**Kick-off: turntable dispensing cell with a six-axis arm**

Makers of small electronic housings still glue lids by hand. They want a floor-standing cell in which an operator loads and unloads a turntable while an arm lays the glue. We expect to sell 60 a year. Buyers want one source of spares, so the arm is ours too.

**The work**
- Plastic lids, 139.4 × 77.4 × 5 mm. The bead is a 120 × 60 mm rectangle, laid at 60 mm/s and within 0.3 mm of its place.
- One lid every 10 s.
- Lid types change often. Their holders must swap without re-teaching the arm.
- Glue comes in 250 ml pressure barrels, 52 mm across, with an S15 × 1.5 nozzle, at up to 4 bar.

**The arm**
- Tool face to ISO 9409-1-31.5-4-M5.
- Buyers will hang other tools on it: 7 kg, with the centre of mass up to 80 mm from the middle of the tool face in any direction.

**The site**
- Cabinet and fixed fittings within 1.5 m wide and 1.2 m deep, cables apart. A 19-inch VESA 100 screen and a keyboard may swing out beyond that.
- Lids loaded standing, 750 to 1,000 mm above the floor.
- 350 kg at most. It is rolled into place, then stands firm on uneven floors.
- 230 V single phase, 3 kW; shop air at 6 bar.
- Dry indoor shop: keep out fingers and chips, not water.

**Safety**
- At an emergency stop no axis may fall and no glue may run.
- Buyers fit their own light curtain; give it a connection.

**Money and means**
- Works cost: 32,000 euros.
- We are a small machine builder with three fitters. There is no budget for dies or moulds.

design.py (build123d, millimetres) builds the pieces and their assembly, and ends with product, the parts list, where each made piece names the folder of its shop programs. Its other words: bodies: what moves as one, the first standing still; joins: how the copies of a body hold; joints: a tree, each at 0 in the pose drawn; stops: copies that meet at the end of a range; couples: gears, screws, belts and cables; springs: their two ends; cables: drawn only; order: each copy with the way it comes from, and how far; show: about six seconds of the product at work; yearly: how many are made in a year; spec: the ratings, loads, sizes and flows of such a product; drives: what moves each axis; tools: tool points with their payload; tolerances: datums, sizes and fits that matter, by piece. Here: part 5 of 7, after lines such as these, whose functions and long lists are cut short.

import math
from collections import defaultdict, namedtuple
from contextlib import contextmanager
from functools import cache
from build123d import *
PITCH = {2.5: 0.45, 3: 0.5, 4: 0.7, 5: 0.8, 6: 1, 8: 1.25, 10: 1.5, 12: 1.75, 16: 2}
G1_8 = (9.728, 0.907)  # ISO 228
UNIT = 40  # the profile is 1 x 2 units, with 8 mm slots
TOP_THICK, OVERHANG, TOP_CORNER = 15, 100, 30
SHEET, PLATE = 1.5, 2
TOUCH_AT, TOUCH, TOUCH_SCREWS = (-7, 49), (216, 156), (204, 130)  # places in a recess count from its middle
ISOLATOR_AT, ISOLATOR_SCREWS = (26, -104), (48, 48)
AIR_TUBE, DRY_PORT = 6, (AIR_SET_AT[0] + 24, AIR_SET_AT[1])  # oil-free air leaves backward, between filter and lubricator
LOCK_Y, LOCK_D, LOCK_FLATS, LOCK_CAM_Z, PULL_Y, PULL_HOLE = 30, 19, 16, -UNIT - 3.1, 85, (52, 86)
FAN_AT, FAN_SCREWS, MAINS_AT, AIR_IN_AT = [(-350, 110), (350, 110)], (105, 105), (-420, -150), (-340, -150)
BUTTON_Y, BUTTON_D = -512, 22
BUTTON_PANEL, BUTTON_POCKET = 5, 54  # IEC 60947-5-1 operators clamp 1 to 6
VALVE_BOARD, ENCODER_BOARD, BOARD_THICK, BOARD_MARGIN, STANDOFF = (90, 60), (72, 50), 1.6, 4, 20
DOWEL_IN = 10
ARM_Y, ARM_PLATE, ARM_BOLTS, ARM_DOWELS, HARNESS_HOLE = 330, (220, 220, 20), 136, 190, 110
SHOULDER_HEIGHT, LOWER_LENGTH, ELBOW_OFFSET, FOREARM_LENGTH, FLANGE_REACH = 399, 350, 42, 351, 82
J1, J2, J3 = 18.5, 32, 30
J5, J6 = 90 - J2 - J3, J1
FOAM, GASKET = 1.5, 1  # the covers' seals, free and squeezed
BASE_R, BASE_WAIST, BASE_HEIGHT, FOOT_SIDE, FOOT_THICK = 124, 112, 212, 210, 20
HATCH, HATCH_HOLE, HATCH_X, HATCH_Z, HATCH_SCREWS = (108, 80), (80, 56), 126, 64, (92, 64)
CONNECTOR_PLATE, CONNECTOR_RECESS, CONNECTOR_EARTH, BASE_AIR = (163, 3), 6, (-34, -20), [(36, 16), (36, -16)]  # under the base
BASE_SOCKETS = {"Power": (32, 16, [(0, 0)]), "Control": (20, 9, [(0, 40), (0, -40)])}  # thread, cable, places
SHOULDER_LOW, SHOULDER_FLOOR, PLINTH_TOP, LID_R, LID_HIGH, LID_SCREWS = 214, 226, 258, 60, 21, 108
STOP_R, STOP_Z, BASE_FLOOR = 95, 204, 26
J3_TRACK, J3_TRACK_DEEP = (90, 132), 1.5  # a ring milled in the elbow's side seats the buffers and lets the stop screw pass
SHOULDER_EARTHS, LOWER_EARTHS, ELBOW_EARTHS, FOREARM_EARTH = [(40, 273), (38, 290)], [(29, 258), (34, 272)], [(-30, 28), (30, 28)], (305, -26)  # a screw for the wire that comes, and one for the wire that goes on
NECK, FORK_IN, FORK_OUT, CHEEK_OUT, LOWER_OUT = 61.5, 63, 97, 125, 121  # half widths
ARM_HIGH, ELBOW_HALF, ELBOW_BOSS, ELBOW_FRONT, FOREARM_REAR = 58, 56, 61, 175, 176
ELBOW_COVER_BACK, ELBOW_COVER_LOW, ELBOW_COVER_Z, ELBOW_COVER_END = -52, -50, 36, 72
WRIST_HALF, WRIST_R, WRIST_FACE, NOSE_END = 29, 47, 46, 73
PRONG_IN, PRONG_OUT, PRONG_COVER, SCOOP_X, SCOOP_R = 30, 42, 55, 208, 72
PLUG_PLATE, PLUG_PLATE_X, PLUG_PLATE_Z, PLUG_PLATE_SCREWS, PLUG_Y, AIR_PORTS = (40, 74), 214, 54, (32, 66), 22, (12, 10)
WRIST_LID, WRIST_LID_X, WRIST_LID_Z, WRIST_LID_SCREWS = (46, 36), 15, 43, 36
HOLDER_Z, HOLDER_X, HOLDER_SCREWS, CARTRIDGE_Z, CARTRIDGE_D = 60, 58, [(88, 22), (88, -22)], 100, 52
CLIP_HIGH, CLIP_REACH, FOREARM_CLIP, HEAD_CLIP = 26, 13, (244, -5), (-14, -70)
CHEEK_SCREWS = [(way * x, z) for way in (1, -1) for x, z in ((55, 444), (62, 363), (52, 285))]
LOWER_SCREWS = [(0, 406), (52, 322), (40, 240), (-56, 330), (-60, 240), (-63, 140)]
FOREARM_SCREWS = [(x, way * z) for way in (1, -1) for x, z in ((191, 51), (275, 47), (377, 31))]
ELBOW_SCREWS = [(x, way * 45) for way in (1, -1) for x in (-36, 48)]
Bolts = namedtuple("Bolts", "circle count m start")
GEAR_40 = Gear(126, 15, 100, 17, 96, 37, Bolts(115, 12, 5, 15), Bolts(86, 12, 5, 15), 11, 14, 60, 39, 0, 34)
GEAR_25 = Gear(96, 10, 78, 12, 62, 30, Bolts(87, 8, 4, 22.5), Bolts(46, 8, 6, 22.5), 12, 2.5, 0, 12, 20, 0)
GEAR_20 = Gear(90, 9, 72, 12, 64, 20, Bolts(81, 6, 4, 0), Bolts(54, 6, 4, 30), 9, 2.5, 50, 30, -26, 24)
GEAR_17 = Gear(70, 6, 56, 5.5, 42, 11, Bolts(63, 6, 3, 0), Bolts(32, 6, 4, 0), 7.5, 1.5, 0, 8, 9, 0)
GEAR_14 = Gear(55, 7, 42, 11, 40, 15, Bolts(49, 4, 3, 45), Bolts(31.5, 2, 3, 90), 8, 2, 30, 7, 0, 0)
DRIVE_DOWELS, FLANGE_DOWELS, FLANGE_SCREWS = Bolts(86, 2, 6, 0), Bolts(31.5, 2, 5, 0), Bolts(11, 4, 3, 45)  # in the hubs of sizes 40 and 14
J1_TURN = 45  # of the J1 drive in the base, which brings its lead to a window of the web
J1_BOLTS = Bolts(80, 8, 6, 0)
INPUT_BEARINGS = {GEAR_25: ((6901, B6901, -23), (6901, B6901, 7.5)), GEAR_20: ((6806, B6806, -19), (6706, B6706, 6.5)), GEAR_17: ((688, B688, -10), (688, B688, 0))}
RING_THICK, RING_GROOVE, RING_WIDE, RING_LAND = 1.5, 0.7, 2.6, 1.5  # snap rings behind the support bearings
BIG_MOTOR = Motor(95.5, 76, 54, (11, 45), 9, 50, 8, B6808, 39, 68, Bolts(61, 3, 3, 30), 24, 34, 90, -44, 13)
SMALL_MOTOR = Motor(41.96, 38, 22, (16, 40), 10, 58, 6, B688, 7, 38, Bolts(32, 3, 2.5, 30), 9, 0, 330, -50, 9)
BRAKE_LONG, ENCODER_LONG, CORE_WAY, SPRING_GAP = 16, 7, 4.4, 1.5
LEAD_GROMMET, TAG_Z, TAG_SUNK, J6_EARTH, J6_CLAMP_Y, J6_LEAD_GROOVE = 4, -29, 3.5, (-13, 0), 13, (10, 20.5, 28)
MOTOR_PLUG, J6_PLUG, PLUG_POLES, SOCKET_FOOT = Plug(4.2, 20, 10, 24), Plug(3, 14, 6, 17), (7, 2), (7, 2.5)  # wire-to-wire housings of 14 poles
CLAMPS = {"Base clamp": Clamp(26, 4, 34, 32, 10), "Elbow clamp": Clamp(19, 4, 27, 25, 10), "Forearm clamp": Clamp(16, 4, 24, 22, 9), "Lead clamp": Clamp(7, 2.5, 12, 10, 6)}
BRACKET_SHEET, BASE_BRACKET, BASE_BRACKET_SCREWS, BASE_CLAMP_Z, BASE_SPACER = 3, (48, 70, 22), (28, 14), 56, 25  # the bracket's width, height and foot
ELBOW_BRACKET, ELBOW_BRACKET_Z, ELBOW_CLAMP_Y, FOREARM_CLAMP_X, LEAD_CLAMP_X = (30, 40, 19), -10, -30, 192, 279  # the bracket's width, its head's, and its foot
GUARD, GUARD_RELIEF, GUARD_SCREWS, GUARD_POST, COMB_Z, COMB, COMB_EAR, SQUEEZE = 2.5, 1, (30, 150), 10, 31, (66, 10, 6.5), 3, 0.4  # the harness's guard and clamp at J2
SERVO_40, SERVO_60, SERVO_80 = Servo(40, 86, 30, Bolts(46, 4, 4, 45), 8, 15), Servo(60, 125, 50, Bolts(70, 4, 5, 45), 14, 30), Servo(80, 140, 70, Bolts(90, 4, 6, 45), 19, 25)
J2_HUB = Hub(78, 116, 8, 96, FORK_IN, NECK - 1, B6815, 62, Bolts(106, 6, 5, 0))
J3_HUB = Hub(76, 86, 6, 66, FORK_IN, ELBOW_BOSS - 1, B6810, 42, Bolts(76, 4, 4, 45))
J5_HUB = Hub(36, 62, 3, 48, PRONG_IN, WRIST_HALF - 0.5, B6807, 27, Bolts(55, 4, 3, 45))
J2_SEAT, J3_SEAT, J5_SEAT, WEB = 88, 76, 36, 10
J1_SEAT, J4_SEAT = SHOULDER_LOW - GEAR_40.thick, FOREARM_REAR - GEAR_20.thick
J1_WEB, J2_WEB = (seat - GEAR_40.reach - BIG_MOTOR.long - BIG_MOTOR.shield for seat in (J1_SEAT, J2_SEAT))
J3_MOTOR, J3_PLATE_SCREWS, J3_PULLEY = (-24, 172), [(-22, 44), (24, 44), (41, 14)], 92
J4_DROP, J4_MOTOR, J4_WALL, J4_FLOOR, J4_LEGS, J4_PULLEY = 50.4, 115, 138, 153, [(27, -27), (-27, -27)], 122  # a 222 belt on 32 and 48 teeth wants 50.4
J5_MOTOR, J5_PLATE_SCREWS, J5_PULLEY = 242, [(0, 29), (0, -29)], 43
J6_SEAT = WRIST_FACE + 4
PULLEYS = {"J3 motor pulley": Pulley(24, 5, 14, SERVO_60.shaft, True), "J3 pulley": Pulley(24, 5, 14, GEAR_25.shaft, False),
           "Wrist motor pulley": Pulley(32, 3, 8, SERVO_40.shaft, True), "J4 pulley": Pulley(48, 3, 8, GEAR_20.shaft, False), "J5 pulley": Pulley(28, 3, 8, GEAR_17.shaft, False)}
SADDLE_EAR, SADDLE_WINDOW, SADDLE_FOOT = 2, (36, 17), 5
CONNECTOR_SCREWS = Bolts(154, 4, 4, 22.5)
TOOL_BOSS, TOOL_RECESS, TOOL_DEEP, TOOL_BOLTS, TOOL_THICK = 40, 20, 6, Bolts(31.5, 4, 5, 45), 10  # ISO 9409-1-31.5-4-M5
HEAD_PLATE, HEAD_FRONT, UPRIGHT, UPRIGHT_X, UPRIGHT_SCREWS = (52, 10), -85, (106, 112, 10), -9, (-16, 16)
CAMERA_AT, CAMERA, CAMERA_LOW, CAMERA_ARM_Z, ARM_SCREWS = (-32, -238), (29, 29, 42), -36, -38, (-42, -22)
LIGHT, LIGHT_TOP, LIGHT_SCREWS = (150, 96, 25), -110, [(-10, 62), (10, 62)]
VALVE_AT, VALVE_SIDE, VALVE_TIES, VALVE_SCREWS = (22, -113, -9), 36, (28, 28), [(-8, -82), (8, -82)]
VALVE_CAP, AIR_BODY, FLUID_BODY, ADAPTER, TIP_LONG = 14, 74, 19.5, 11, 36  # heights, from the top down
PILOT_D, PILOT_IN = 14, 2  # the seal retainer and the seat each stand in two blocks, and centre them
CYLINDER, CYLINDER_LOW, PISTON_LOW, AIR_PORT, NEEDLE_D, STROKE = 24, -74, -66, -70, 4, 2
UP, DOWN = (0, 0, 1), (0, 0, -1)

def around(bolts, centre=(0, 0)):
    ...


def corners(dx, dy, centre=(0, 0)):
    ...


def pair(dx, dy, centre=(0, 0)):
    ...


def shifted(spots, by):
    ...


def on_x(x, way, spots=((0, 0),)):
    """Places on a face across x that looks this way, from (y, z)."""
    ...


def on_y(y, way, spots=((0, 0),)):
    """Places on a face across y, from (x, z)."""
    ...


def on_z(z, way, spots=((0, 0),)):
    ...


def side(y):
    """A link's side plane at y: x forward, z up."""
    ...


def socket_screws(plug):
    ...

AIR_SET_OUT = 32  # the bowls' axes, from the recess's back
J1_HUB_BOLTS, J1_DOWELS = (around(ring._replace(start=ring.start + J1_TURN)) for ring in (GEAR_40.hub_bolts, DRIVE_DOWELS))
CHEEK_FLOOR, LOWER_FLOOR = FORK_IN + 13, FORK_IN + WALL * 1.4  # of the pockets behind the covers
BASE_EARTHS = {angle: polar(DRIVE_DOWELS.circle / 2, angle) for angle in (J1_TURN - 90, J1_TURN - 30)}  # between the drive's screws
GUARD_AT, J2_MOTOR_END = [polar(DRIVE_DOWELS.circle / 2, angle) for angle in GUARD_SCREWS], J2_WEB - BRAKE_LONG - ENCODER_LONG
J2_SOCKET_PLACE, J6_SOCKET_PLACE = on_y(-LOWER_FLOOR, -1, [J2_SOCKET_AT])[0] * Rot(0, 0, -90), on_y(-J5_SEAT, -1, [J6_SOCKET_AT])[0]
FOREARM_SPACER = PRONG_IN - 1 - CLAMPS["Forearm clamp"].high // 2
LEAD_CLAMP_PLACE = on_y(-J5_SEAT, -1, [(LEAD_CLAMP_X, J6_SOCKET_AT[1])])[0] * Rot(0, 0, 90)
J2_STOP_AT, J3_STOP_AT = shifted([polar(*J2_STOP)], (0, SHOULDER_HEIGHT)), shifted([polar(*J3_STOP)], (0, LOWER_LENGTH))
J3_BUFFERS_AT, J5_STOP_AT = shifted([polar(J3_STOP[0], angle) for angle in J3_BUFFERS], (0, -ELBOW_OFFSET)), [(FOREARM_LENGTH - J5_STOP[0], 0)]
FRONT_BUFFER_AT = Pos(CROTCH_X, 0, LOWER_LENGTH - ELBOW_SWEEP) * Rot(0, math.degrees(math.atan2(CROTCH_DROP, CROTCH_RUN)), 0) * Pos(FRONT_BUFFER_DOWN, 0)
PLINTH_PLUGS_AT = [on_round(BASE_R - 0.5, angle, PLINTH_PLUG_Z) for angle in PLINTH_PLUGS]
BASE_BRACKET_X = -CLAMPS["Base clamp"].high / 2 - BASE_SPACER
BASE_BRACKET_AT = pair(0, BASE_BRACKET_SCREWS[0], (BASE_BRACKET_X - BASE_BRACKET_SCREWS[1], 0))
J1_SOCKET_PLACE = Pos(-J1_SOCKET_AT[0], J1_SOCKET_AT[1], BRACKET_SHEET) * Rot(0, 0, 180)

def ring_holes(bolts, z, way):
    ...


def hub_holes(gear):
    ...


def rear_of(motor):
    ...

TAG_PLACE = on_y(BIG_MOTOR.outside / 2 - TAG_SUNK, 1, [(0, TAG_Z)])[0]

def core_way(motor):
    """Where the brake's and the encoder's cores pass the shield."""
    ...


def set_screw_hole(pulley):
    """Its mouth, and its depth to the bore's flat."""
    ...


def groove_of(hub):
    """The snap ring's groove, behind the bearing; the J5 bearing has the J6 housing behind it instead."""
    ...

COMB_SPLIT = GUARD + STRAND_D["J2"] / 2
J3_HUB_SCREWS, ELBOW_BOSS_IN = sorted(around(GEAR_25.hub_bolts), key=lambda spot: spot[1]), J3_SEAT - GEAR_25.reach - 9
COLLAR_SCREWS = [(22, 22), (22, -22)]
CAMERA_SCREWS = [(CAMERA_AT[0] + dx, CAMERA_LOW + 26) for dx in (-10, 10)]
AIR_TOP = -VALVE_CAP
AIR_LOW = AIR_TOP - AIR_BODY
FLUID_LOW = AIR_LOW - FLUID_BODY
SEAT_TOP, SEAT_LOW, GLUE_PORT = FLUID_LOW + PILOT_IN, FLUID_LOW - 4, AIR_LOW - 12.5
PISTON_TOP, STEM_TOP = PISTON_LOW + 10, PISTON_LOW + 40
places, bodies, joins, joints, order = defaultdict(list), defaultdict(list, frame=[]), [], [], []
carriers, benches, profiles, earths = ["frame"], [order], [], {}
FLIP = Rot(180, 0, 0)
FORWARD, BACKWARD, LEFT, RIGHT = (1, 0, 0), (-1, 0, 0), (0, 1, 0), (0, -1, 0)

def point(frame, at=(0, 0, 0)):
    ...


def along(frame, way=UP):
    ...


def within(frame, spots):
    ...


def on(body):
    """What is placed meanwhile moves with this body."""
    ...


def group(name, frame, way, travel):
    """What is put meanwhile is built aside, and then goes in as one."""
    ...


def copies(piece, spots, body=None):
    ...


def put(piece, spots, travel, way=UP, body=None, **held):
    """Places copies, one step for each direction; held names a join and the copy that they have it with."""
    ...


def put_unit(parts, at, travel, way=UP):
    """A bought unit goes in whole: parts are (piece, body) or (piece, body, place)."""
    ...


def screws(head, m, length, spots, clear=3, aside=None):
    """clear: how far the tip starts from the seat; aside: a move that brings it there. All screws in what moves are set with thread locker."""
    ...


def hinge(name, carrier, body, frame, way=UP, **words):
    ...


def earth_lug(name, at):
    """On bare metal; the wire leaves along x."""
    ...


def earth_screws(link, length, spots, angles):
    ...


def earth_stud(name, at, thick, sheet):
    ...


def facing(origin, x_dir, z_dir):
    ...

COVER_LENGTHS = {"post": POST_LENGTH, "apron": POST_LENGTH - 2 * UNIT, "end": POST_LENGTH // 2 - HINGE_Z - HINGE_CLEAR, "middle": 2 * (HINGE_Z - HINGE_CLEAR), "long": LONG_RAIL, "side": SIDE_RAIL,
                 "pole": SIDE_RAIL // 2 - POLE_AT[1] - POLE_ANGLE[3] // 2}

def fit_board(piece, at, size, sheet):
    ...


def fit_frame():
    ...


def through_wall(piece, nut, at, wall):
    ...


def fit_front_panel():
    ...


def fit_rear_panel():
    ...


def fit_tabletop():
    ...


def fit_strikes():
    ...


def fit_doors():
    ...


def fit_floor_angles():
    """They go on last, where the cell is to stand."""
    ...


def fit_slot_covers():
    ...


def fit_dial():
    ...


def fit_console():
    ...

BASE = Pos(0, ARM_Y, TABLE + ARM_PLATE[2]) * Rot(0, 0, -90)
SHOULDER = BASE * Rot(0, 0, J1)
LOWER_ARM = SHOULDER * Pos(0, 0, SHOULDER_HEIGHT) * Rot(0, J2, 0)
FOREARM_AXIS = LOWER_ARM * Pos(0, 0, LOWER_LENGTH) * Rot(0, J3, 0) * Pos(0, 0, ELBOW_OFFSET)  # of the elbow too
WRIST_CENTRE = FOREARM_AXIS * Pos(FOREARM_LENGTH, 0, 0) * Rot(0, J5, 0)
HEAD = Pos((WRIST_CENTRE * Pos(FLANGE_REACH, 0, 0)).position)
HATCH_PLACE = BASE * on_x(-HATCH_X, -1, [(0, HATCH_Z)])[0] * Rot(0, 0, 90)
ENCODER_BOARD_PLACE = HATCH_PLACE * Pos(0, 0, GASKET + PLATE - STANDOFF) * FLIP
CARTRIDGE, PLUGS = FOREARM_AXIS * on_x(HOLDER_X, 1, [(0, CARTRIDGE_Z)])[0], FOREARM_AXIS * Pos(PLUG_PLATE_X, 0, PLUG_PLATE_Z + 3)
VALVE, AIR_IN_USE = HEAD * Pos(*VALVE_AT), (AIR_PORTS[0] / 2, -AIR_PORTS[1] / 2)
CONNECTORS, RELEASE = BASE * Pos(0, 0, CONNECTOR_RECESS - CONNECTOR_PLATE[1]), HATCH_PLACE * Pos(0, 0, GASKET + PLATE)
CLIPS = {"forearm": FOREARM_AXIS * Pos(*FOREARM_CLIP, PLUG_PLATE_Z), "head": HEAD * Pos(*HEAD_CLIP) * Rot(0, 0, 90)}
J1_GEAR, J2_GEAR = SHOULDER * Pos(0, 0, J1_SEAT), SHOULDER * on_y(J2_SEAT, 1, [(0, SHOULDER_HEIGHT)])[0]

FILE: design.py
J3_GEAR, J4_GEAR = LOWER_ARM * on_y(J3_SEAT, 1, [(0, LOWER_LENGTH)])[0], FOREARM_AXIS * on_x(J4_SEAT, 1)[0]
J5_GEAR, J6_GEAR = FOREARM_AXIS * on_y(J5_SEAT, 1, [(FOREARM_LENGTH, 0)])[0], WRIST_CENTRE * on_x(J6_SEAT + GEAR_14.thick, -1)[0]
J1_FACE, J2_FACE = BASE * Pos(0, 0, J1_SEAT - GEAR_40.reach) * Rot(0, 0, J1_TURN), LOWER_ARM * on_y(J2_SEAT - GEAR_40.reach, 1)[0] * Rot(0, 0, 180)
J3_FACE, J4_FACE = LOWER_ARM * on_y(J3_SEAT, 1, [J3_MOTOR])[0], FOREARM_AXIS * on_x(J4_MOTOR, 1, [(0, -J4_DROP)])[0]
J5_FACE, J6_FACE = FOREARM_AXIS * on_y(J5_SEAT, 1, [(J5_MOTOR, 0)])[0], WRIST_CENTRE * on_x(J6_SEAT, 1)[0]
J3_CENTRES = math.hypot(J3_MOTOR[0], LOWER_LENGTH - J3_MOTOR[1])
BASE_BRACKET_PLACE = BASE * facing((BASE_BRACKET_X, 0, CONNECTOR_RECESS), RIGHT, BACKWARD)
ELBOW_BRACKET_PLACE = FOREARM_AXIS * facing((0, ELBOW_BOSS_IN, ELBOW_BRACKET_Z - ELBOW_OFFSET), FORWARD, DOWN)
SOCKETS = {"J1": ("frame", BASE_BRACKET_PLACE * J1_SOCKET_PLACE, MOTOR_PLUG), "J2": ("lower arm", LOWER_ARM * J2_SOCKET_PLACE, MOTOR_PLUG), "J6": ("forearm", FOREARM_AXIS * J6_SOCKET_PLACE, J6_PLUG)}
couples = [{"follows": "dial rotor", "drive": "dial", "ratio": -18, "between": ["Platform pinion-1", "Platform table-1"], "unit": True}]
motors = {"dial": ["Dial motor-1", "Dial motor rotor-1"], "needle": ["Air body-1", "Piston-1"]}


def put_bearing(number, at, travel, way, inner, outer):
    """inner and outer: the body that each ring moves with."""
    return put_unit([(f"Bearing {number} inner", inner), (f"Bearing {number} outer", outer)], at, travel, way)


def fit_clamp(piece, at, length, spacer=0):
    """at: the middle of its underside."""
    clamp = CLAMPS[piece]
    if spacer:
        put(f"Spacer {spacer}", within(at, on_z(-spacer, 1, pair(clamp.pitch, 0))), 60)
    put(piece, at, 60)
    screws("Cap", clamp.m, length, within(at, on_z(clamp.high, 1, pair(clamp.pitch, 0))))


def fit_socket(axis, piece, length):
    _, at, plug = SOCKETS[axis]
    name = put(piece, at, 30)
    screws("Cap", 3, length, within(at, on_z(SOCKET_FOOT[1], 1, socket_screws(plug))), 12)
    return name


def fit_plug(axis, piece, socket, reach):
    """reach: how far in it lies from its cover's opening."""
    _, at, plug = SOCKETS[axis]
    put(piece, at, None, [(plug.engaged + 2, 0, 0), (0, 0, reach)], snap=socket)


def build_motor(axis, kind, motor, number, face):
    """A frameless motor with brake and encoder, on the body in hand; gives its shaft. The front bearing locates the rotor; the rear one floats."""
    body, rotor, rear, seat = carriers[-1], axis + " rotor", rear_of(motor), 3 - motor.long - motor.bearing.wide
    housing = put(kind + " housing", face, 20)
    if motor == BIG_MOTOR:  # pins carry the joint's torque from the reducer's hub to the casting's web; the spigot centres the hub, so those in it are relieved along the radius
        put("Drive diamond pin", within(face, ring_holes(DRIVE_DOWELS, -DOWEL_IN, 1)), 15, glue=housing)
        put("Dowel 6x30", within(face, ring_holes(DRIVE_DOWELS, DOWEL_IN + 2 - motor.long, -1)), 15, press=housing)
    tag = face * (TAG_PLACE if motor == BIG_MOTOR else on_z(-motor.front, -1, [J6_EARTH])[0] * Rot(0, 0, 180))  # on bare metal
    put("Earth tag", tag, motor.long)
    screws("Button", 3, 6, [tag * Pos(0, 0, 0.8)], motor.long)
    stator = put(kind + " stator", face, motor.long, DOWN, glue=housing)
    if motor == BIG_MOTOR:
        put("Lead grommet", face, 15, DOWN, glue=housing)
    with group(rotor, face, DOWN, motor.long + motor.reach + 5):
        shaft = put(kind + " shaft", face, 20, body=rotor)
        magnets = put(kind + " magnets", face, motor.long + motor.reach, body=rotor, glue=shaft)
        front = put_bearing(number, face * Pos(0, 0, -motor.front), 40, UP, rotor, body)
        back = put_bearing(number, face * Pos(0, 0, seat), 40, DOWN, rotor, body)
    with group(axis + " shield", face, DOWN, 40):
        shield = put(kind + " shield", face, 20, **({} if motor == BIG_MOTOR else {"glue": housing}))
        put(kind + " wave washer", face * Pos(0, 0, seat - SPRING_GAP), 12)
        put("Core sleeve", face * Pos(*core_way(motor), rear), 12, DOWN, glue=shield)
        if motor == SMALL_MOTOR:  # the wrist's end of the lead's twisting length
            fit_clamp("Lead clamp", face * Pos(0, J6_CLAMP_Y, 3 - motor.long), 16)
    _, disc = put_unit([(kind + " brake", body), (kind + " brake disc", rotor)], face, 30, DOWN)
    _, ring = put_unit([(kind + " encoder", body), (kind + " encoder disc", rotor)], face, 12, DOWN)
    screws("Cap", motor.screws.m, 30, within(face, ring_holes(motor.screws, rear - BRAKE_LONG - ENCODER_LONG, -1)))
    joins.extend([[front[0], shaft, "press"], [back[0], shaft, "press"], [front[1], housing, "glue"]])
    joins.extend([hub, shaft, "glue"] for hub in (disc, ring))  # the flat drives them
    hinge(rotor, body, rotor, face)
    motors[axis] = [stator, magnets]
    return shaft


def put_reducer(axis, name, ratio, case, hub, cam, travel, way=UP, gear=None):
    """case, hub and cam: the body and the place of each part. The ratio is positive where the case is the output."""
    rings = [(f"{name} bearing {number} {ring}", body, case[1] * Pos(0, 0, z)) for (number, _, z), seat in zip(INPUT_BEARINGS.get(gear, ()), (hub, case)) for ring, body in (("inner", cam[0]), ("outer", seat[0]))]
    names = put_unit([(name + " case", *case), (name + " hub", *hub), (name + " wave generator", *cam), *rings], case[1], travel, way)
    couples.append({"follows": cam[0], "drive": axis, "ratio": ratio, "between": [names[2], names[0 if ratio > 0 else 1]], "unit": True})
    return names[:3]


def put_pulley(piece, at, body, way=UP):
    """The shaft's flat drives it, and a set screw bears on the flat."""
    name, (mouth, deep) = put(piece, at, 18, way, body), set_screw_hole(PULLEYS[piece])
    put("Set screw M3x8", at * mouth[0] * Pos(0, 0, 8 - deep), round(deep) + 3, body=body)
    return name


def put_servo(axis, piece, face, travel):
    motors[axis] = put_unit([(piece, None), (piece + " rotor", axis + " rotor")], face, travel, DOWN)
    hinge(axis + " rotor", carriers[-1], axis + " rotor", face)


def put_belt(axis, at, small, large):
    belt = copies(axis + " belt", [at])
    benches[-1].append({"put": belt, "in_place": "wound"})
    hinge(axis + " input", carriers[-1], axis + " input", at)
    couples.append({"follows": axis + " rotor", "drive": axis + " input", "between": [small, large], "belt": belt[0]})


def fit_support(piece, hub, number, at, link, body, length):
    """The hub comes through the fork's cheek with its bearing, which slides into the link that swings there, and is set with retaining compound."""
    with group(piece, at, UP, 45):
        name = put(piece, at, 20)
        inner, outer = put_bearing(number, at * Pos(0, 0, hub.shoulder - hub.seat - hub.bearing.wide), 16, DOWN, carriers[-1], body)
        if hub != J5_HUB:
            put(piece.replace("hub", "snap ring"), at * Pos(0, 0, groove_of(hub)[1] - RING_THICK), 8, DOWN, snap=name)
    joins.extend([[inner, name, "press"], [outer, link, "glue"]])
    spots = sorted(around(hub.bolts), key=lambda spot: spot[1])
    if hub != J3_HUB:  # there the strands run clear of the bore
        put("Hub liner" if hub == J5_HUB else piece + " liner", at * Pos(0, 0, hub.thick), 45, snap=name)
    if hub != J5_HUB:  # the two lowest screws hold the harness too
        put("Harness saddle", at * Pos(0, spots[0][1], hub.thick), 25)
        screws("Cap", hub.bolts.m, length, within(at, on_z(hub.thick + SADDLE_EAR, 1, spots[:2])))
        del spots[:2]
    screws("Cap", hub.bolts.m, length, within(at, on_z(hub.thick, 1, spots)))


def fit_connector_plate():
    thick = CONNECTOR_PLATE[1]
    with group("connector plate", CONNECTORS, DOWN, 90):
        plate = put("Connector plate", CONNECTORS, 20)
        earth_stud("connector plate", CONNECTORS * on_z(0, -1, [CONNECTOR_EARTH])[0] * Rot(0, 0, -90), thick, plate)
        for name, (_, _, spots) in BASE_SOCKETS.items():
            for at in within(CONNECTORS, on_z(0, -1, spots)):
                through_wall(name + " socket", "Socket nut" if name == "Power" else "Thin nut M20x1.5", at, thick)
        put("Air union", within(CONNECTORS, on_z(0, -1, BASE_AIR)), 14)
        put("Base bracket", BASE_BRACKET_PLACE, 20, LEFT)
        screws("Button", 4, 6, within(CONNECTORS, on_z(thick + BRACKET_SHEET, 1, BASE_BRACKET_AT)))
        fit_clamp("Base clamp", BASE_BRACKET_PLACE * on_z(-BASE_SPACER, -1, [(0, BASE_CLAMP_Z)])[0], 60, BASE_SPACER)
        socket = fit_socket("J1", "Motor socket", 8)
    screws("Button", 4, 10, within(CONNECTORS, ring_holes(CONNECTOR_SCREWS, 0, -1)))
    fit_plug("J1", "Motor plug", socket, 100)


def fit_base():
    """The arm is wired to the sockets under its base, and comes off the cabinet whole."""
    plate = put("Arm plate", BASE * Pos(0, 0, -ARM_PLATE[2]), 30)
    for pin, way, join in (("Dowel 8x40", -1, "press"), ("Arm diamond pin", 1, "glue")):
        put(pin, BASE * Pos(0, way * ARM_DOWELS / 2, -ARM_PLATE[2] - DOWEL_IN) * Rot(0, 0, 90), 40, **{join: plate})
    with on("frame"), group("base", BASE, UP, 30):
        base = put("Base", BASE, 20)
        stop = screws("Cap", 8, 12, [BASE * Pos(-STOP_R, 0, STOP_Z)])
        put("Stop buffer", BASE * Pos(-STOP_R, 0, STOP_Z), 12, press=stop)
        earth_screws("base", 10, within(BASE, on_z(J1_WEB - WEB, -1, BASE_EARTHS.values())), [-angle for angle in BASE_EARTHS])
        put("J1 seal", BASE * Pos(0, 0, BASE_HEIGHT - 9), 15, press=base)
        with group("J1 drive", BASE, UP, 140):
            shaft = build_motor("J1", "Motor", BIG_MOTOR, 6808, J1_FACE)
            seat = J1_FACE * Pos(0, 0, GEAR_40.reach)
            case, _, cam = put_reducer("J1", "J1 reducer", 101, ("shoulder", J1_GEAR), ("frame", seat), ("J1 rotor", seat), 30)
            joins.append([cam, shaft, "glue"])
            put("J1 sleeve", SHOULDER * Pos(0, 0, SHOULDER_LOW + 3), 145, body="shoulder", snap=case)
        screws("Cap", 5, 75, within(BASE, on_z(J1_WEB - WEB, -1, J1_HUB_BOLTS)))
        fit_connector_plate()
    screws("Cap", 12, 50, within(BASE, on_z(-ARM_PLATE[2] - TOP_THICK, -1, corners(ARM_BOLTS, ARM_BOLTS))), 100)
    for name, (_, _, spots) in BASE_SOCKETS.items():
        put(name + " plug", within(CONNECTORS, on_z(0, -1, spots)), None, [(0, 0, 200), (-250, 0, 0)])


def fit_shoulder():
    with on("shoulder"):
        with group("shoulder", SHOULDER, UP, 20):
            put("Shoulder", SHOULDER, 20)
            screws("Cap", 8, 12, within(SHOULDER, on_z(SHOULDER_LOW, -1, [(STOP_R, 0)])))
            screws("Sunk", 5, 12, within(SHOULDER, PLINTH_PLUGS_AT))
            earth_screws("shoulder", 8, within(SHOULDER, on_y(-CHEEK_FLOOR, -1, SHOULDER_EARTHS)), (215, 115))
        screws("Cap", 6, 20, within(SHOULDER, ring_holes(J1_BOLTS, SHOULDER_FLOOR, 1)))
        put("Shoulder lid", SHOULDER * Pos(0, 0, PLINTH_TOP), 30)
        screws("Cap", 3, 10, within(SHOULDER, ring_holes(Bolts(LID_SCREWS, 4, 3, 45), PLINTH_TOP + 4, 1)))
        stop = screws("Cap", 16, 45, within(SHOULDER, on_y(J2_SEAT, 1, J2_STOP_AT)))
        put("J2 buffer", within(SHOULDER, on_y(J2_SEAT - 45, 1, J2_STOP_AT)), 25, DOWN, press=stop)


def fit_lower_arm():
    with on("lower arm"):
        with group("lower arm", LOWER_ARM, UP, 170):
            arm = put("Lower arm", LOWER_ARM, 20)
            put("J2 front buffer", LOWER_ARM * FRONT_BUFFER_AT, 12)
            earth_screws("lower arm", 10, within(LOWER_ARM, on_y(-LOWER_FLOOR, -1, LOWER_EARTHS)), (262, 130))
            socket = fit_socket("J2", "Motor socket", 8)
        with group("J2 drive", J2_GEAR, UP, 135):
            shaft = build_motor("J2", "Motor", BIG_MOTOR, 6808, J2_FACE)
            _, _, cam = put_reducer("J2", "J2 reducer", -121, ("shoulder", J2_GEAR), ("lower arm", LOWER_ARM * on_y(J2_SEAT, 1)[0]), ("J2 rotor", J2_FACE * Pos(0, 0, GEAR_40.reach)), 30)
            joins.append([cam, shaft, "glue"])
        screws("Cap", 5, 75, within(LOWER_ARM, on_y(J2_WEB - WEB, -1, around(GEAR_40.hub_bolts))))
        fit_plug("J2", "Motor plug", socket, 40)
        guard = LOWER_ARM * on_y(J2_MOTOR_END, -1)[0]
        put("J2 guard", guard, None, [(0, 0, 6), (0, -7, 0), (0, 0, 100)])
        put("J2 clamp", guard, None, [(0, 0, 1), (0, -20, 0), (0, 0, 100)])
        screws("Cap", 4, 30, within(guard, on_z(COMB_SPLIT + COMB_EAR, 1, GUARD_AT)))
    with on("shoulder"):
        screws("Cap", 5, 25, within(J2_GEAR, ring_holes(GEAR_40.bolts, GEAR_40.thick, 1)))
        fit_support("J2 hub", J2_HUB, 6815, SHOULDER * on_y(-J2_HUB.seat, -1, [(0, SHOULDER_HEIGHT)])[0], arm, "lower arm", 16)


def fit_elbow():
    axis = (0, -ELBOW_OFFSET)
    with on("elbow"):
        with group("elbow", LOWER_ARM, UP, 150):
            elbow = put("Elbow", FOREARM_AXIS, 20)
            put("J4 seal", FOREARM_AXIS * on_x(ELBOW_FRONT - 7, 1)[0], 10, press=elbow)
            earth_screws("elbow", 10, within(FOREARM_AXIS, on_x(J4_WALL, -1, ELBOW_EARTHS)), (200, 160))
            for at in within(FOREARM_AXIS, on_y(ELBOW_HALF - J3_TRACK_DEEP, 1, J3_BUFFERS_AT)):
                put("J3 buffer", at, 10, press=screws("Cap", 6, 10, [at]))
    with on("lower arm"):
        screws("Cap", 10, 16, within(LOWER_ARM, on_y(LOWER_FLOOR, 1, J3_STOP_AT)))
        wheel = J3_GEAR * Pos(0, 0, J3_PULLEY - J3_SEAT)
        with group("J3 reducer", J3_GEAR, UP, 55):
            put_reducer("J3", "J3 reducer", -100, ("lower arm", J3_GEAR), ("elbow", FOREARM_AXIS * on_y(J3_SEAT, 1, [axis])[0]), ("J3 input", J3_GEAR), 20, gear=GEAR_25)
            large = put_pulley("J3 pulley", wheel, "J3 input")
        screws("Cap", 4, 20, within(J3_GEAR, ring_holes(GEAR_25.bolts, GEAR_25.thick, 1)))
        with on("elbow"):
            screws("Cap", 6, 20, within(FOREARM_AXIS, on_y(ELBOW_BOSS_IN, -1, shifted(J3_HUB_SCREWS[2:], axis))))
            put("Elbow bracket", ELBOW_BRACKET_PLACE, None, [(0, 7, 0), (0, 0, -130)])
            screws("Cap", 6, 20, within(FOREARM_AXIS, on_y(ELBOW_BOSS_IN - BRACKET_SHEET, -1, shifted(J3_HUB_SCREWS[:2], axis))))
        fit_support("J3 hub", J3_HUB, 6810, LOWER_ARM * on_y(-J3_HUB.seat, -1, [(0, LOWER_LENGTH)])[0], elbow, "elbow", 16)
        with group("J3 motor", J3_FACE, UP, 150):
            put("J3 motor plate", LOWER_ARM * side(J3_SEAT + 4).location * Pos(*J3_MOTOR), 20)
            put_servo("J3", "J3 motor", J3_FACE, 30)
            screws("Cap", 5, 12, within(J3_FACE, ring_holes(SERVO_60.bolts, 4, 1)))
            small = put_pulley("J3 motor pulley", J3_FACE * Pos(0, 0, J3_PULLEY - J3_SEAT), "J3 rotor")
        screws("Cap", 5, 10, within(LOWER_ARM, on_y(J3_SEAT + 4, 1, shifted(J3_PLATE_SCREWS, J3_MOTOR))))
        put_belt("J3", wheel * Rot(0, 0, math.degrees(math.atan2(LOWER_LENGTH - J3_MOTOR[1], J3_MOTOR[0]))), small, large)


def fit_forearm():
    wheel = FOREARM_AXIS * on_x(J4_PULLEY, 1)[0]
    with on("elbow"):
        with group("J4 motor", FOREARM_AXIS, [(-12, 0, 0), (0, 0, 32), (-210, 0, 0)], None):
            put("J4 motor bracket", J4_FACE, 20)
            put_servo("J4", "Wrist motor", J4_FACE, 20)
            screws("Cap", 4, 10, within(J4_FACE, ring_holes(SERVO_40.bolts, 4, 1)))
            small = put_pulley("Wrist motor pulley", J4_FACE * Pos(0, 0, J4_PULLEY - J4_MOTOR), "J4 rotor")
        put("Washer M4", within(FOREARM_AXIS, on_x(J4_MOTOR, -1, J4_LEGS)), 40)
        screws("Cap", 4, 35, within(FOREARM_AXIS, on_x(J4_MOTOR - 0.8, -1, J4_LEGS)))
    with on("forearm"), group("forearm", FOREARM_AXIS, FORWARD, 65):
        with group("J4 reducer", J4_GEAR, UP, 20):
            case, *_ = put_reducer("J4", "J4 reducer", 51, ("forearm", J4_GEAR), ("elbow", J4_GEAR), ("J4 input", J4_GEAR), 20, gear=GEAR_20)
            put("J4 sleeve", J4_GEAR * Pos(0, 0, GEAR_20.thick + 3), 65, snap=case)
            large = put_pulley("J4 pulley", wheel, "J4 input", DOWN)
        put("Forearm", FOREARM_AXIS, 20, FORWARD)
        screws("Button", 5, 8, earth_lug("forearm", FOREARM_AXIS * on_y(-J5_SEAT, -1, [FOREARM_EARTH])[0] * Rot(0, 0, 180)))
        screws("Cap", 4, 16, within(J4_GEAR, ring_holes(GEAR_20.bolts, 0, -1)))
    with on("elbow"):
        screws("Cap", 4, 16, within(J4_GEAR, ring_holes(GEAR_20.hub_bolts, J4_WALL - J4_SEAT, -1)))
        put_belt("J4", wheel * Rot(0, 0, 180), small, large)
        fit_clamp("Elbow clamp", FOREARM_AXIS * Pos(0, ELBOW_CLAMP_Y, ELBOW_BRACKET_Z - ELBOW_OFFSET), 30)
    with on("forearm"):
        fit_clamp("Forearm clamp", FOREARM_AXIS * on_y(CLAMPS["Forearm clamp"].high / 2, -1, [(FOREARM_CLAMP_X, 0)])[0] * Rot(0, 0, 90), 50, FOREARM_SPACER)


def fit_wrist():
    centre = [(FOREARM_LENGTH, 0)]
    with on("wrist"):
        wrist = put("Wrist", WRIST_CENTRE, 120, FORWARD)
    with on("forearm"):
        screws("Cap", 5, 10, within(FOREARM_AXIS, on_y(-J5_SEAT, -1, J5_STOP_AT)))
        put_reducer("J5", "J5 reducer", -100, ("forearm", J5_GEAR), ("wrist", WRIST_CENTRE * on_y(J5_SEAT, 1)[0]), ("J5 input", J5_GEAR), 20, gear=GEAR_17)
        screws("Cap", 3, 12, within(J5_GEAR, ring_holes(GEAR_17.bolts, GEAR_17.thick, 1)))
        with on("wrist"):
            screws("Sunk", 4, 10, within(WRIST_CENTRE, on_y(J5_SEAT - GEAR_17.reach - 3.5, -1, around(GEAR_17.hub_bolts))))
        with group("J5 motor", J5_FACE, UP, 100):
            put("J5 motor plate", J5_FACE, 20)
            put_servo("J5", "Wrist motor", J5_FACE, 20)
            screws("Cap", 4, 8, within(J5_FACE, ring_holes(SERVO_40.bolts, 3, 1)))
            small = put_pulley("Wrist motor pulley", J5_FACE * Pos(0, 0, J5_PULLEY - J5_SEAT), "J5 rotor")
        screws("Cap", 4, 8, within(J5_FACE, on_z(3, 1, J5_PLATE_SCREWS)))
        wheel = J5_GEAR * Pos(0, 0, J5_PULLEY - J5_SEAT)
        large = put_pulley("J5 pulley", wheel, "J5 input")
        put_belt("J5", wheel * Rot(0, 0, 180), small, large)
    flange = HEAD * Rot(0, 0, 90)
    with on("wrist"):
        with group("J6 drive", J6_FACE, UP, 95):
            shaft = build_motor("J6", "J6", SMALL_MOTOR, 688, J6_FACE)
            _, _, cam = put_reducer("J6", "J6 reducer", -80, ("wrist", J6_GEAR), ("head", flange * Pos(0, 0, TOOL_THICK + GEAR_14.reach)), ("J6 rotor", J6_GEAR), 15, DOWN)
            joins.append([cam, shaft, "glue"])
        nose = WRIST_CENTRE * on_x(WRIST_FACE, 1)[0]
        put("Nose cap", nose, 35)
        screws("Cap", 3, 35, within(nose, ring_holes(GEAR_14.bolts, NOSE_END - WRIST_FACE, 1)))
    with on("forearm"):  # the J6 plug passes through the hub
        fit_support("J5 hub", J5_HUB, 6807, FOREARM_AXIS * on_y(-J5_HUB.seat, -1, centre)[0], wrist, "wrist", 8)
        fit_plug("J6", "J6 plug", fit_socket("J6", "J6 socket", 8), 25)
        fit_clamp("Lead clamp", FOREARM_AXIS * LEAD_CLAMP_PLACE, 16)
    with on("head"):
        with group("tool flange", flange, DOWN, 15):
            name = put("Tool flange", flange * FLIP, 20)
            dowel, diamond = within(flange, ring_holes(FLANGE_DOWELS, TOOL_THICK + 6, -1))
            put("Dowel 5x10", dowel, 25, DOWN, press=name)
            put("Flange diamond pin", diamond * Pos(0, 0, 12) * FLIP, 25, glue=name)
        screws("Cap", 3, 12, within(flange * FLIP, ring_holes(GEAR_14.hub_bolts, -4, 1)), 10)
        screws("Sunk", 3, 10, within(flange * FLIP, ring_holes(FLANGE_SCREWS, -TOOL_DEEP, 1)), 10)


def fit_side_covers(frame, gasket, covers, rim, spots, m, length, seat):
    """covers: the left one and the right one; one piece serves both sides where it can be turned about an axis."""
    for way, (cover, turn) in zip((1, -1), covers):
        put(gasket, frame * side(way * rim + (FOAM if way > 0 else 0)).location, 30, (0, 0, -way))
        put(cover, frame * turn, 35, tuple(along(turn.inverse(), (0, way, 0))))
        screws("Cap", m, length, within(frame, on_y(way * (rim + GASKET + seat), way, spots)))


def fit_clip():
    at = CLIPS[carriers[-1]]
    put("Hose clip", at, 20)
    screws("Button", 4, 8, [at * Pos(0, -CLIP_REACH, 3)])


def close_arm():
    # Lids, elbow cover and plug plate have no gasket: they keep out fingers and chips, not water.
    with group("hatch", HATCH_PLACE, UP, 35):
        hatch = put("Hatch", HATCH_PLACE * Pos(0, 0, GASKET), 20)
        through_wall("Release button", "Thin nut M12x1", RELEASE, PLATE)
        fit_board("Encoder board", ENCODER_BOARD_PLACE, ENCODER_BOARD, hatch)
        put("Hatch gasket", HATCH_PLACE, 30, DOWN)
        put("Washer M5", within(HATCH_PLACE, on_z(0, 1, corners(*HATCH_SCREWS))), 5, DOWN)
    screws("Cap", 4, 10, within(HATCH_PLACE, on_z(GASKET + PLATE, 1, corners(*HATCH_SCREWS))))
    with on("shoulder"):
        fit_side_covers(SHOULDER, "Cheek gasket", [("Cheek cover", Pos()), ("Cheek cover", Rot(0, 0, 180))], FORK_OUT, CHEEK_SCREWS, 4, 20, 10)
    with on("lower arm"):
        fit_side_covers(LOWER_ARM, "Lower gasket", [("Belt cover", Pos()), ("Cable cover", Pos())], FORK_OUT, LOWER_SCREWS, 4, 20, 10)
    with on("elbow"):
        put("Elbow cover", FOREARM_AXIS, 100)
        screws("Cap", 4, 16, within(FOREARM_AXIS, on_z(ELBOW_COVER_Z + 8, 1, ELBOW_SCREWS)))
        with group("cartridge holder", FOREARM_AXIS, UP, 30):
            put("Cartridge holder", FOREARM_AXIS * Pos(HOLDER_X, 0, HOLDER_Z), 20)
            put("Cartridge collar", CARTRIDGE, 20, DOWN)
            screws("Cap", 4, 16, within(CARTRIDGE, on_z(8, 1, COLLAR_SCREWS)))
        screws("Cap", 5, 16, within(FOREARM_AXIS, on_z(HOLDER_Z + 8, 1, HOLDER_SCREWS)))
        put("Glue cartridge", CARTRIDGE, 65, DOWN)
        put("Outlet adapter", CARTRIDGE, 14)
        put("Cartridge cap", CARTRIDGE, 18, DOWN)
    with on("forearm"):
        fit_side_covers(FOREARM_AXIS, "Forearm gasket", [("Forearm cover", Pos()), ("Forearm cover", FLIP)], PRONG_OUT, FOREARM_SCREWS, 3, 12, 5)
        put("Plug plate", PLUGS * Pos(0, 0, -3), 15)
        screws("Cap", 3, 8, within(PLUGS, on_z(0, 1, corners(*PLUG_PLATE_SCREWS))))
        for piece, y in (("Signal socket", PLUG_Y), ("Shielded socket", -PLUG_Y)):
            put(piece, PLUGS * Pos(0, y), 15)
        put("Air union", PLUGS * Pos(*AIR_IN_USE), 14)
        put("Blanking plug", within(PLUGS, on_z(0, 1, [port for port in corners(*AIR_PORTS) if port != AIR_IN_USE])), 8)
        fit_clip()
    with on("wrist"):
        lid = WRIST_CENTRE * Pos(WRIST_LID_X, 0, WRIST_LID_Z)
        put("Wrist lid", lid, 12)
        screws("Cap", 3, 8, within(lid, on_z(3, 1, pair(WRIST_LID_SCREWS, 0))))


# ---------------------------------------------------------------- dispensing head

TIP = VALVE * Pos(0, 0, FLUID_LOW - ADAPTER)
AIR_INLET, GLUE_INLET = within(VALVE, on_y(-VALVE_SIDE / 2, -1, [(0, AIR_PORT), (0, GLUE_PORT)]))

CAMERA_PLACE, LIGHT_PLACE = HEAD * Pos(*CAMERA_AT, CAMERA_LOW), HEAD * Pos(*CAMERA_AT, LIGHT_TOP)
SPRING_FITTED = AIR_TOP + 3 - PISTON_TOP


def build_valve():
    ties = corners(*VALVE_TIES)
    put("Air body", VALVE, 20)
    put("Needle O-ring", VALVE * Pos(0, 0, AIR_LOW + PILOT_IN + 0.95), 8, DOWN)
    put("Seal retainer", VALVE * Pos(0, 0, AIR_LOW), 6, DOWN)
    with group("fluid body", VALVE, DOWN, 10):
        put("Fluid body", VALVE, 20)
        put("Needle O-ring", VALVE * Pos(0, 0, AIR_LOW - PILOT_IN - 0.95), 8)
    with group("tip adapter", VALVE, DOWN, 10):
        put("Tip adapter", VALVE, 20)
        with group("seat", VALVE, UP, 8):
            put("Valve seat", VALVE, 8)
            put("Rebate O-ring", VALVE * Pos(0, 0, SEAT_LOW + 0.95), 6, DOWN)
        put("Seat O-ring", VALVE * Pos(0, 0, FLUID_LOW - 0.6), 6)
    screws("Cap", 3, 30, within(TIP, on_z(5.5, -1, ties)))
    with on("needle"), group("piston", VALVE, UP, 100):
        piston = put("Piston", VALVE, 20)
        put("Needle", VALVE, 14, DOWN, glue=piston)
        put("Piston O-ring", VALVE * Pos(0, 0, PISTON_LOW + 5), 40)
    put("Valve spring", VALVE * Pos(0, 0, PISTON_TOP), 50)
    put("Valve cap", VALVE, 10)
    screws("Cap", 3, 20, within(VALVE, on_z(0, 1, ties)))
    with group("stroke screw", VALVE, UP, 28):
        put("Stroke screw", VALVE, 20)
        put("Thin nut M6", VALVE, 28, DOWN)
    put("Dispensing tip", TIP, 10, DOWN)
    put("Air fitting", AIR_INLET, 8)
    put("Glue fitting", GLUE_INLET, 8)


def fit_head():
    back, front = HEAD_FRONT, HEAD_FRONT - UPRIGHT[2]
    with on("head"):
        with group("head", HEAD, DOWN, 12):
            put("Head upright", HEAD, 20)
            plate = put("Head plate", HEAD, 20, LEFT)
            put("Dowel 5x12", HEAD * Pos(0, FLANGE_DOWELS.circle / 2, -6.5), 14, press=plate)
            screws("Cap", 4, 12, within(HEAD, on_y(front + 4.5, -1, [(x, -HEAD_PLATE[1] / 2) for x in UPRIGHT_SCREWS])))
            fit_clip()
            with group("valve", HEAD, RIGHT, 20):
                build_valve()
            put("Camera arm", HEAD, 20, RIGHT)
            put("Light arm", HEAD, 20, RIGHT)
            screws("Cap", 4, 16, within(HEAD, on_y(back, 1, shifted(VALVE_SCREWS, (VALVE_AT[0], VALVE_AT[2])) + [(x, z) for x in ARM_SCREWS for z in (CAMERA_ARM_Z, LIGHT_TOP + 5)])))
            put("Ring light", LIGHT_PLACE, 20, DOWN)
            screws("Cap", 4, 12, within(LIGHT_PLACE, on_z(6, 1, LIGHT_SCREWS)), 8)
            put("Camera", HEAD, 20, RIGHT)
            screws("Cap", 3, 14, within(HEAD, on_y(CAMERA_AT[1] + CAMERA[1] / 2 + 10, 1, CAMERA_SCREWS)))
            put("Lens", CAMERA_PLACE * Pos(0, 0, -12), 10, DOWN)
        screws("Cap", 5, 12, within(HEAD, ring_holes(TOOL_BOLTS, 5 - HEAD_PLATE[1], -1)), 10)


def ranged(low, high, pose):
    return [low - pose, high - pose]


# J1, J2, J3 and J5 have hard stops past their ranges; J4 and J6 turn more than once round, and the head's lines have loops for all of it.
hinge("J1", "frame", "shoulder", BASE, range=ranged(-170, 170, J1))
hinge("J2", "shoulder", "lower arm", LOWER_ARM, LEFT, range=ranged(-100, 135, J2))
hinge("J3", "lower arm", "elbow", LOWER_ARM * Pos(0, 0, LOWER_LENGTH), LEFT, range=ranged(-105, 70, J3))
hinge("J4", "elbow", "forearm", FOREARM_AXIS, FORWARD, range=[-270, 270])
hinge("J5", "forearm", "wrist", WRIST_CENTRE, LEFT, range=ranged(-130, 130, J5))
hinge("J6", "wrist", "head", WRIST_CENTRE, FORWARD, range=ranged(-400, 400, J6))
joints.append({"name": "needle", "type": "slide", "on": "head", "moves": "needle", "at": point(VALVE), "axis": list(UP), "range": [0, STROKE]})

for fit in (fit_frame, fit_strikes, fit_tabletop, fit_base, fit_front_panel, fit_doors, fit_rear_panel, fit_slot_covers, fit_dial, fit_shoulder, fit_lower_arm, fit_elbow, fit_forearm, fit_wrist, close_arm, fit_head, fit_console, fit_floor_angles):
    fit()


# ================================================================ what each piece is

ALUMINIUM, PROFILE, CASTING, SHEET_STEEL, STAINLESS = "aluminium 6061-T6", "aluminium 6063-T6", "aluminium A356", "steel DC01", "stainless steel 316"
ANODISED, WHITE, BLACK, BLUE = "aluminium", "#f1f1ef paint", "#18181a paint", "#1459c8 paint"
BLACK_PLASTIC, GREY_PLASTIC, ZINC, STEEL = "#18181a plastic", "#b9bcc0 plastic", "zinc steel", "steel"


def made(material, finish, *names, **words):
    return {name: {"folder": name.lower().replace(" ", "_"), "material": material, "finish": finish, **words} for name in names}


def bought(name, finish, grams, threads=(), **words):
    return {"bought": name, "finish": finish, "grams": grams, **({"threads": list(threads)} if threads else {}), **words}


def taps(m, spots, depth, pitch=None):
    return [{"male": False, "d": m, "pitch": pitch or PITCH[m], "from": point(at), "to": point(at, (0, 0, -depth))} for at in spots]


def stud(d, pitch, z0, z1):
    return [{"male": True, "d": d, "pitch": pitch, "from": [0, 0, z0], "to": [0, 0, z1]}]


def reducer(axis, gear, size, ratio, grams):
    name = f"flat strain wave reducer size {size}, {ratio}:1, with crossed roller bearing" + " and an input shaft in two ball bearings" * (gear in INPUT_BEARINGS)
    rings = {f"{axis} reducer bearing {number} {ring}": bought(name, STEEL, round(INPUT_GRAMS[number] * share)) for number, *_ in INPUT_BEARINGS.get(gear, ()) for ring, share in RING_SHARES}
    return {axis + " reducer case": bought(name, STEEL, grams[0], taps(J1_BOLTS.m, ring_holes(J1_BOLTS, gear.thick, 1), 10) if gear == GEAR_40 else ()),
            axis + " reducer hub": bought(name, STEEL, grams[1], taps(gear.hub_bolts.m, hub_holes(gear), gear.grip)),
            axis + " reducer wave generator": bought(name, STEEL, grams[2]), **rings}


def motor_kit(kind, rating, brake, grams):
    names = [f"frameless servo motor {rating}"] * 2 + [f"spring brake 24 V, {brake}"] * 2 + ["absolute ring encoder, 5 V, 20 bit"] * 2
    parts = zip(("stator", "magnets", "brake", "brake disc", "encoder", "encoder disc"), names, ("copper", STEEL, "blackened steel", STEEL, BLACK_PLASTIC, STEEL), grams)
    return {f"{kind} {part}": bought(name, finish, mass) for part, name, finish, mass in parts}


def servo_motor(piece, servo, rating, grams):
    name = f"AC servo motor {rating}, with 24 V brake and absolute encoder"
    flange = () if servo == SERVO_80 else taps(servo.bolts.m, ring_holes(servo.bolts, 0, 1), servo.side / 6)
    return {piece: bought(name, BLACK, grams[0], flange), piece + " rotor": bought(name, STEEL, grams[1])}


def bearing(number, size, grams):
    return {f"Bearing {number} {ring}": bought(f"deep groove ball bearing {number}-2RS, {size.bore} x {size.outside} x {size.wide}", STEEL, round(grams * share)) for ring, share in RING_SHARES}


def timing_pulley(pulley, grams):
    return bought(f"timing pulley HTD {pulley.pitch}M, {pulley.teeth} teeth, {'flanged' if pulley.flanged else 'plain'}, bore {pulley.bore} with flat", ANODISED, grams, taps(3, *set_screw_hole(pulley)))


def push_button(words, finish):
    return bought(f"22 mm {words}, 24 V 2 A", finish, 45, stud(BUTTON_D, 1.5, -BUTTON_PANEL, -16))


STANDARDS = {"Cap screw": "ISO4762", "Button screw": "ISO7380", "Sunk screw": "ISO10642", "Thin nut": "ISO4035", "Nut": "ISO4032", "Dowel": "ISO2338",
             "Lock nut": "ISO7040", "Set screw": "ISO4026", "Washer": "ISO7089", "Clinch nut": "CLINCH", "Stud": "STUD"}
RING_SHARES, INPUT_GRAMS = (("inner", 0.35), ("outer", 0.65)), {688: 4, 6706: 7, 6806: 24, 6901: 12}
INLET_NAME = f"lockable 3/2 shut-off valve with detent, bulkhead, push-in for {AIR_TUBE} mm tube"
PLATFORM_NAME = "hollow rotary platform 200, 18:1 gearbox with crossed roller bearing"

pieces = {
    **made(PROFILE, ANODISED, "Post", "Long rail", "Front lintel", "Side rail", "Service stand", "Pole bracket"),
    **made(ALUMINIUM, ANODISED, "Corner plate", "Tabletop", "Dial", "Dial spacer", "Arm plate", "Calibrator post", "J6 housing", "J6 shield", "J4 motor bracket",
           "Cartridge holder", "Cartridge collar", "Head plate", "Head upright", "Camera arm", "Light arm"),
    **made(ALUMINIUM, BLACK, "Collar", "Link", "Tray head", "Tilt block"),
    **made(ALUMINIUM, WHITE, "Wrist", "Nose cap"),
    **made(ALUMINIUM, BLUE, "Air body"),
    **made(ALUMINIUM, ANODISED, "Valve cap", threads=taps(6, [Pos()], VALVE_CAP - 3)),
    **made(CASTING, WHITE, "Base", "Shoulder", "Lower arm", "Elbow", "Forearm"),
    **made("PA12", WHITE, "Cheek cover", "Belt cover", "Cable cover", "Elbow cover", "Forearm cover", "Shoulder lid", "Wrist lid"),
    **made("PA12", "white plastic", "J2 guard", "J2 clamp"),
    **made("foam", "dark grey rubber", "Hatch gasket", "Cheek gasket", "Lower gasket", "Forearm gasket"),
    **made(SHEET_STEEL, WHITE, "Front panel", "Rear panel", "Apron", "Door", "Air recess wall", "Air recess back", "Panel recess wall", "Panel recess back", "Port cover", "Hatch"),
    **made(SHEET_STEEL, BLACK, "Tray"),
    **made("galvanised steel DX51D", ZINC, "Floor", "Electrical plate"),
    **made("mild steel S235", ZINC, "Door strike", "Floor angle", "Connector plate", "J3 motor plate", "J5 motor plate", "Base bracket", "Elbow bracket"),
    **made("mild steel S235", BLACK, "Pole", "Pole foot", "VESA bracket", "Tilt clevis"),
    **made("aluminium 5052-H32", ANODISED, "Plug plate"),
    **made("steel C45", "blackened steel", "Motor shaft", "J6 shaft", "Motor housing", "Motor shield", "J2 hub", "J3 hub", "J5 hub"),
    **made("stainless steel 303", "stainless steel", "Tool flange", "Piston"),
    **made("stainless steel 303", "stainless steel", "Stroke screw", threads=stud(6, 1, 8, STEM_TOP + STROKE)),
    **made(STAINLESS, "stainless steel", "Seal retainer", "Fluid body", "Tip adapter", "Needle"),
    **made("stainless steel 304", "stainless steel", "Valve spring"),
    **made("acetal (POM)", "white plastic", "Valve seat", "J1 sleeve", "J4 sleeve"),
    **made("phenolic laminate", "#e8860c plastic", "Nest"),
    **made("FR4", "green", "Valve board", "Encoder board"),
    **{name: {"bought": f"{STANDARDS[name.rpartition(' ')[0]]} {name.rpartition(' ')[2]}"} for name in places if name.rpartition(" ")[0] in STANDARDS},
    **{f"T-nut M{m}": bought(f"sliding T-nut M{m} for slot 8", ZINC, 12, taps(m, [Pos(0, 0, -1)], 9.5)) for m in (5, 8)},
    **{f"Slot cover {long}": bought(f"slot cover strip for slot 8, PVC, {long} long", "#3a3c40 plastic", round(long * 0.025), material="PVC", flexible=True) for long in COVER_LENGTHS.values()},
    "Bracket": bought("die-cast corner bracket 40 x 40 for slot 8", ANODISED, 38),
    "Foot": bought("levelling foot 80, M16", BLACK_PLASTIC, 380, stud(16, 2, 32, 145)),
    "Caster": bought("swivel caster 64 with brake pedal, 150 kg", BLACK, 520),
    "Pole screw": bought("socket head screw M6x50, fully threaded, 8.8", ZINC, 12, stud(6, 1, 0, -50)),
    "Frame leaf": bought("surface hinge 54 x 62, 180 degrees", "chrome", 55),
    "Door leaf": bought("surface hinge 54 x 62, 180 degrees", "chrome", 50),
    "Door pull": bought("snap-in recessed door pull 66 x 100", GREY_PLASTIC, 24, material="ABS"),
    "Door seal": bought("self-adhesive foam strip 20 x 3", "black rubber", 4, material="foam"),
    "Earth lug": bought("earth ring terminal M5 with toothed lock washer", ZINC, 2),
    "Lock body": bought("quarter-turn cam lock 19 with detent", "chrome", 60, stud(LOCK_D, 1, -SHEET, -UNIT - 3)),
    "Lock barrel": bought("quarter-turn cam lock 19 with detent", "chrome", 24, taps(4, on_z(LOCK_CAM_Z - 2.4, -1), 10)),
    "Lock cam": bought("cam 25 for a quarter-turn lock", ZINC, 7),
    "Cam washer": bought("large washer ISO 7093, 4.3 x 12 x 1", ZINC, 1),
    "Lock nut": bought("lock nut M19 x 1", ZINC, 5, taps(LOCK_D, on_z(4, 1), 4, 1)),
    "Arm controller": bought("six-axis robot controller, 230 V 2.5 kW, with separate control and motor supply inputs, drives, brake outputs and safe torque off", "#50545a paint", 19000),
    "Vision computer": bought("fanless industrial PC, 24 V 60 W", "#50545a paint", 3200),
    "DIN rail": bought("DIN rail EN 60715, 35 x 7.5", ZINC, 140),
    "Wiring duct": bought("slotted wiring duct 30 x 40", GREY_PLASTIC, 110, material="PVC"),
    "Breaker": bought("circuit breaker with 30 mA residual current trip, type B, two poles, C16, 230 V", GREY_PLASTIC, 230),
    "Contactor": bought("contactor 25 A, 24 V coil, with mirror contact", GREY_PLASTIC, 380),
    "Safety relay": bought("two-channel safety relay 24 V", "#e6c619 plastic", 200),
    "Power supply": bought("DIN rail power supply 230 V to 24 V, 10 A", ANODISED, 850),
    "Network switch": bought("five-port Ethernet switch 24 V", GREY_PLASTIC, 180),
    "PLC": bought("PLC 24 V, 16 inputs, 16 outputs, analogue input and output, Ethernet", "#50545a plastic", 520),
    "Terminal block": bought("row of two-tier DIN rail terminals for 24 V, bridged, with fuses", GREY_PLASTIC, 200),
    "Mains terminals": bought("row of DIN rail terminals 4 mm2, 500 V, bridged in fives for live and neutral", GREY_PLASTIC, 110),
    "Earth bar": bought("DIN rail earth bar, 16 ways, one conductor to 4 mm2 in each", "#3c9a3c plastic", 190),
    "Brake relay": bought("DIN rail relay, 24 V coil, contact 24 V 6 A, with suppressor", GREY_PLASTIC, 60),
    "Dial drive": bought("servo drive 230 V, 750 W, 16 A peak, with separate control supply input, brake output and safe torque off", BLACK_PLASTIC, 1400),
    "Solenoid valve": bought("3/2 solenoid valve 24 V 2 W", ANODISED, 140),
    "Dump valve": bought("3/2 solenoid valve 24 V 2 W, venting when off, with silencer", ANODISED, 140),
    "Precision regulator": bought("electro-pneumatic precision regulator 0.1 to 4 bar, 24 V 3 W, with pressure sensor", ANODISED, 320),
    "Standoff": {"bought": f"STANDOFF M3x{STANDOFF}"},
    "Fan": bought("fan 120 x 38, 24 V 6 W", BLACK_PLASTIC, 260, taps(4, on_z(0, -1, corners(*FAN_SCREWS)), 12)),
    "Fan filter": bought("fan guard 120 with filter mat", BLACK_PLASTIC, 60),
    "Mains gland": bought("cable gland M20 x 1.5 with strain relief", BLACK_PLASTIC, 14, stud(20, 1.5, 0, -14)),
    "Air inlet": bought(INLET_NAME, ANODISED, 70, stud(12, 1.5, 0, -14)),
    "Air inlet knob": bought(INLET_NAME, "#d01818 plastic", 8),
    "Guard socket": bought("panel socket M12 for a light curtain, without bridging plug", BLACK_PLASTIC, 10, stud(12, 1.5, 0, -14)),
    "USB socket": bought("panel socket USB, M20", BLACK_PLASTIC, 16, stud(20, 1.5, 0, -14)),
    "Black button": push_button("push button, black", BLACK_PLASTIC),
    "Green button": push_button("push button, green", "#58c81e plastic"),
    "Red button": push_button("push button, red", "#c8141e plastic"),
    "Emergency stop": push_button("latching mushroom stop button, two opening contacts", "#c8141e plastic"),
    "Button nut": bought("ring nut M22 x 1.5", BLACK_PLASTIC, 3, taps(BUTTON_D, on_z(8, 1), 8, 1.5)),
    "Touch panel": bought("touch panel 7 inch, 24 V 8 W", "#55575a plastic", 620, taps(4, on_z(0, -1, corners(*TOUCH_SCREWS)), 5)),
    "Touch screen": bought("touch panel 7 inch, 24 V 8 W", "#1a1b1d plastic", 40),
    "Isolator": bought("rotary isolator switch 230 V 25 A, two poles, with detent and earth terminal", "#e0701a plastic", 190, taps(4, on_z(0, -1, corners(*ISOLATOR_SCREWS)), 8)),
    "Isolator knob": bought("rotary isolator switch 230 V 25 A, two poles, with detent and earth terminal", "#d01818 plastic", 35),
    "Air set": bought(f"filter, regulator and lubricator, 10 bar, with oil-free branch, push-in ports for {AIR_TUBE} mm tube and gauge port G1/8", "#d8dadc paint", 620, taps(G1_8[0], on_z(AIR_SET_OUT + 20.5, 1, [(0, -4)]), 8, G1_8[1])),
    "Gauge": bought("pressure gauge 40, 10 bar, G1/8", "#d8dadc paint", 60, stud(*G1_8, 0, -7)),
    "Grommet": bought("rubber grommet for a 10 mm hole", "black rubber", 1, material="rubber CR"),
    "Lintel bush": bought("rubber cable sleeve 15 x 40", "black rubber", 3, material="rubber CR"),
    "Console cable plug": bought("slit rubber cable plug 24 x 15, for cables of 5 and 4 mm", "black rubber", 9, material="rubber CR"),
    "Service cable plug": bought("slit rubber cable plug 24 x 15, for two cables of 3 mm", "black rubber", 9, material="rubber CR"),
    "Window edging": bought("rubber edging for 2 mm sheet", "black rubber", 4, material="rubber CR"),
    "Power socket": bought("keyed panel socket M32, 24 poles and earth, 400 V 16 A", ZINC, 70, stud(32, 1.5, 0, -14) + stud(34, 1.5, 3, 8)),
    "Power plug": bought("keyed cable plug, 24 poles and earth, 400 V 16 A, with cable clamp", ZINC, 110, taps(34, on_z(3, -1), 5, 1.5)),
    "Socket nut": bought("lock nut M32 x 1.5", ZINC, 14, taps(32, on_z(5, 1), 5, 1.5)),
    "Control socket": bought("keyed panel socket M20, 17 poles, screened", ZINC, 30, stud(20, 1.5, 0, -14) + stud(22, 1, 3, 8)),
    "Control plug": bought("keyed cable plug, 17 poles, screened, with cable clamp", ZINC, 45, taps(22, on_z(3, -1), 5, 1)),
    "Motor socket": bought("keyed wire-to-wire socket with screw foot, 14 poles at 4.2 pitch, 600 V 9 A", "white plastic", 11, material="PA6"),
    "Motor plug": bought("keyed latching plug, 14 poles at 4.2 pitch, 600 V 9 A", "white plastic", 8, material="PA6"),
    "J6 socket": bought("keyed wire-to-wire socket with screw foot, 14 poles at 3.0 pitch, 600 V 5 A", BLACK_PLASTIC, 5, material="PA6"),
    "J6 plug": bought("keyed latching plug, 14 poles at 3.0 pitch, 600 V 5 A", BLACK_PLASTIC, 3, material="PA6"),
    "Lead grommet": bought("rubber slot grommet 13, for a 9 mm lead", "black rubber", 0.4, material="rubber CR"),
    **{name: bought(f"two-part cable clamp {clamp.bore}, rubber-lined, for two M{clamp.m} screws", BLACK_PLASTIC, grams, material="PA6") for (name, clamp), grams in zip(CLAMPS.items(), (9, 6, 5, 1))},
    **{f"Spacer {long}": bought(f"steel spacer 4.3 x 8 x {long}", ZINC, round(0.28 * long)) for long in (BASE_SPACER, FOREARM_SPACER)},
    "Pivot bush": bought("flanged plastic plain bearing 8 x 10, flange 15", GREY_PLASTIC, 0.5, material="acetal (POM)"),
    "Friction washer": bought("nylon washer DIN 9021, 8.4 x 24 x 2", BLACK_PLASTIC, 1, material="PA6"),
    "Earth tag": bought("toothed solder tag M3", ZINC, 0.2),
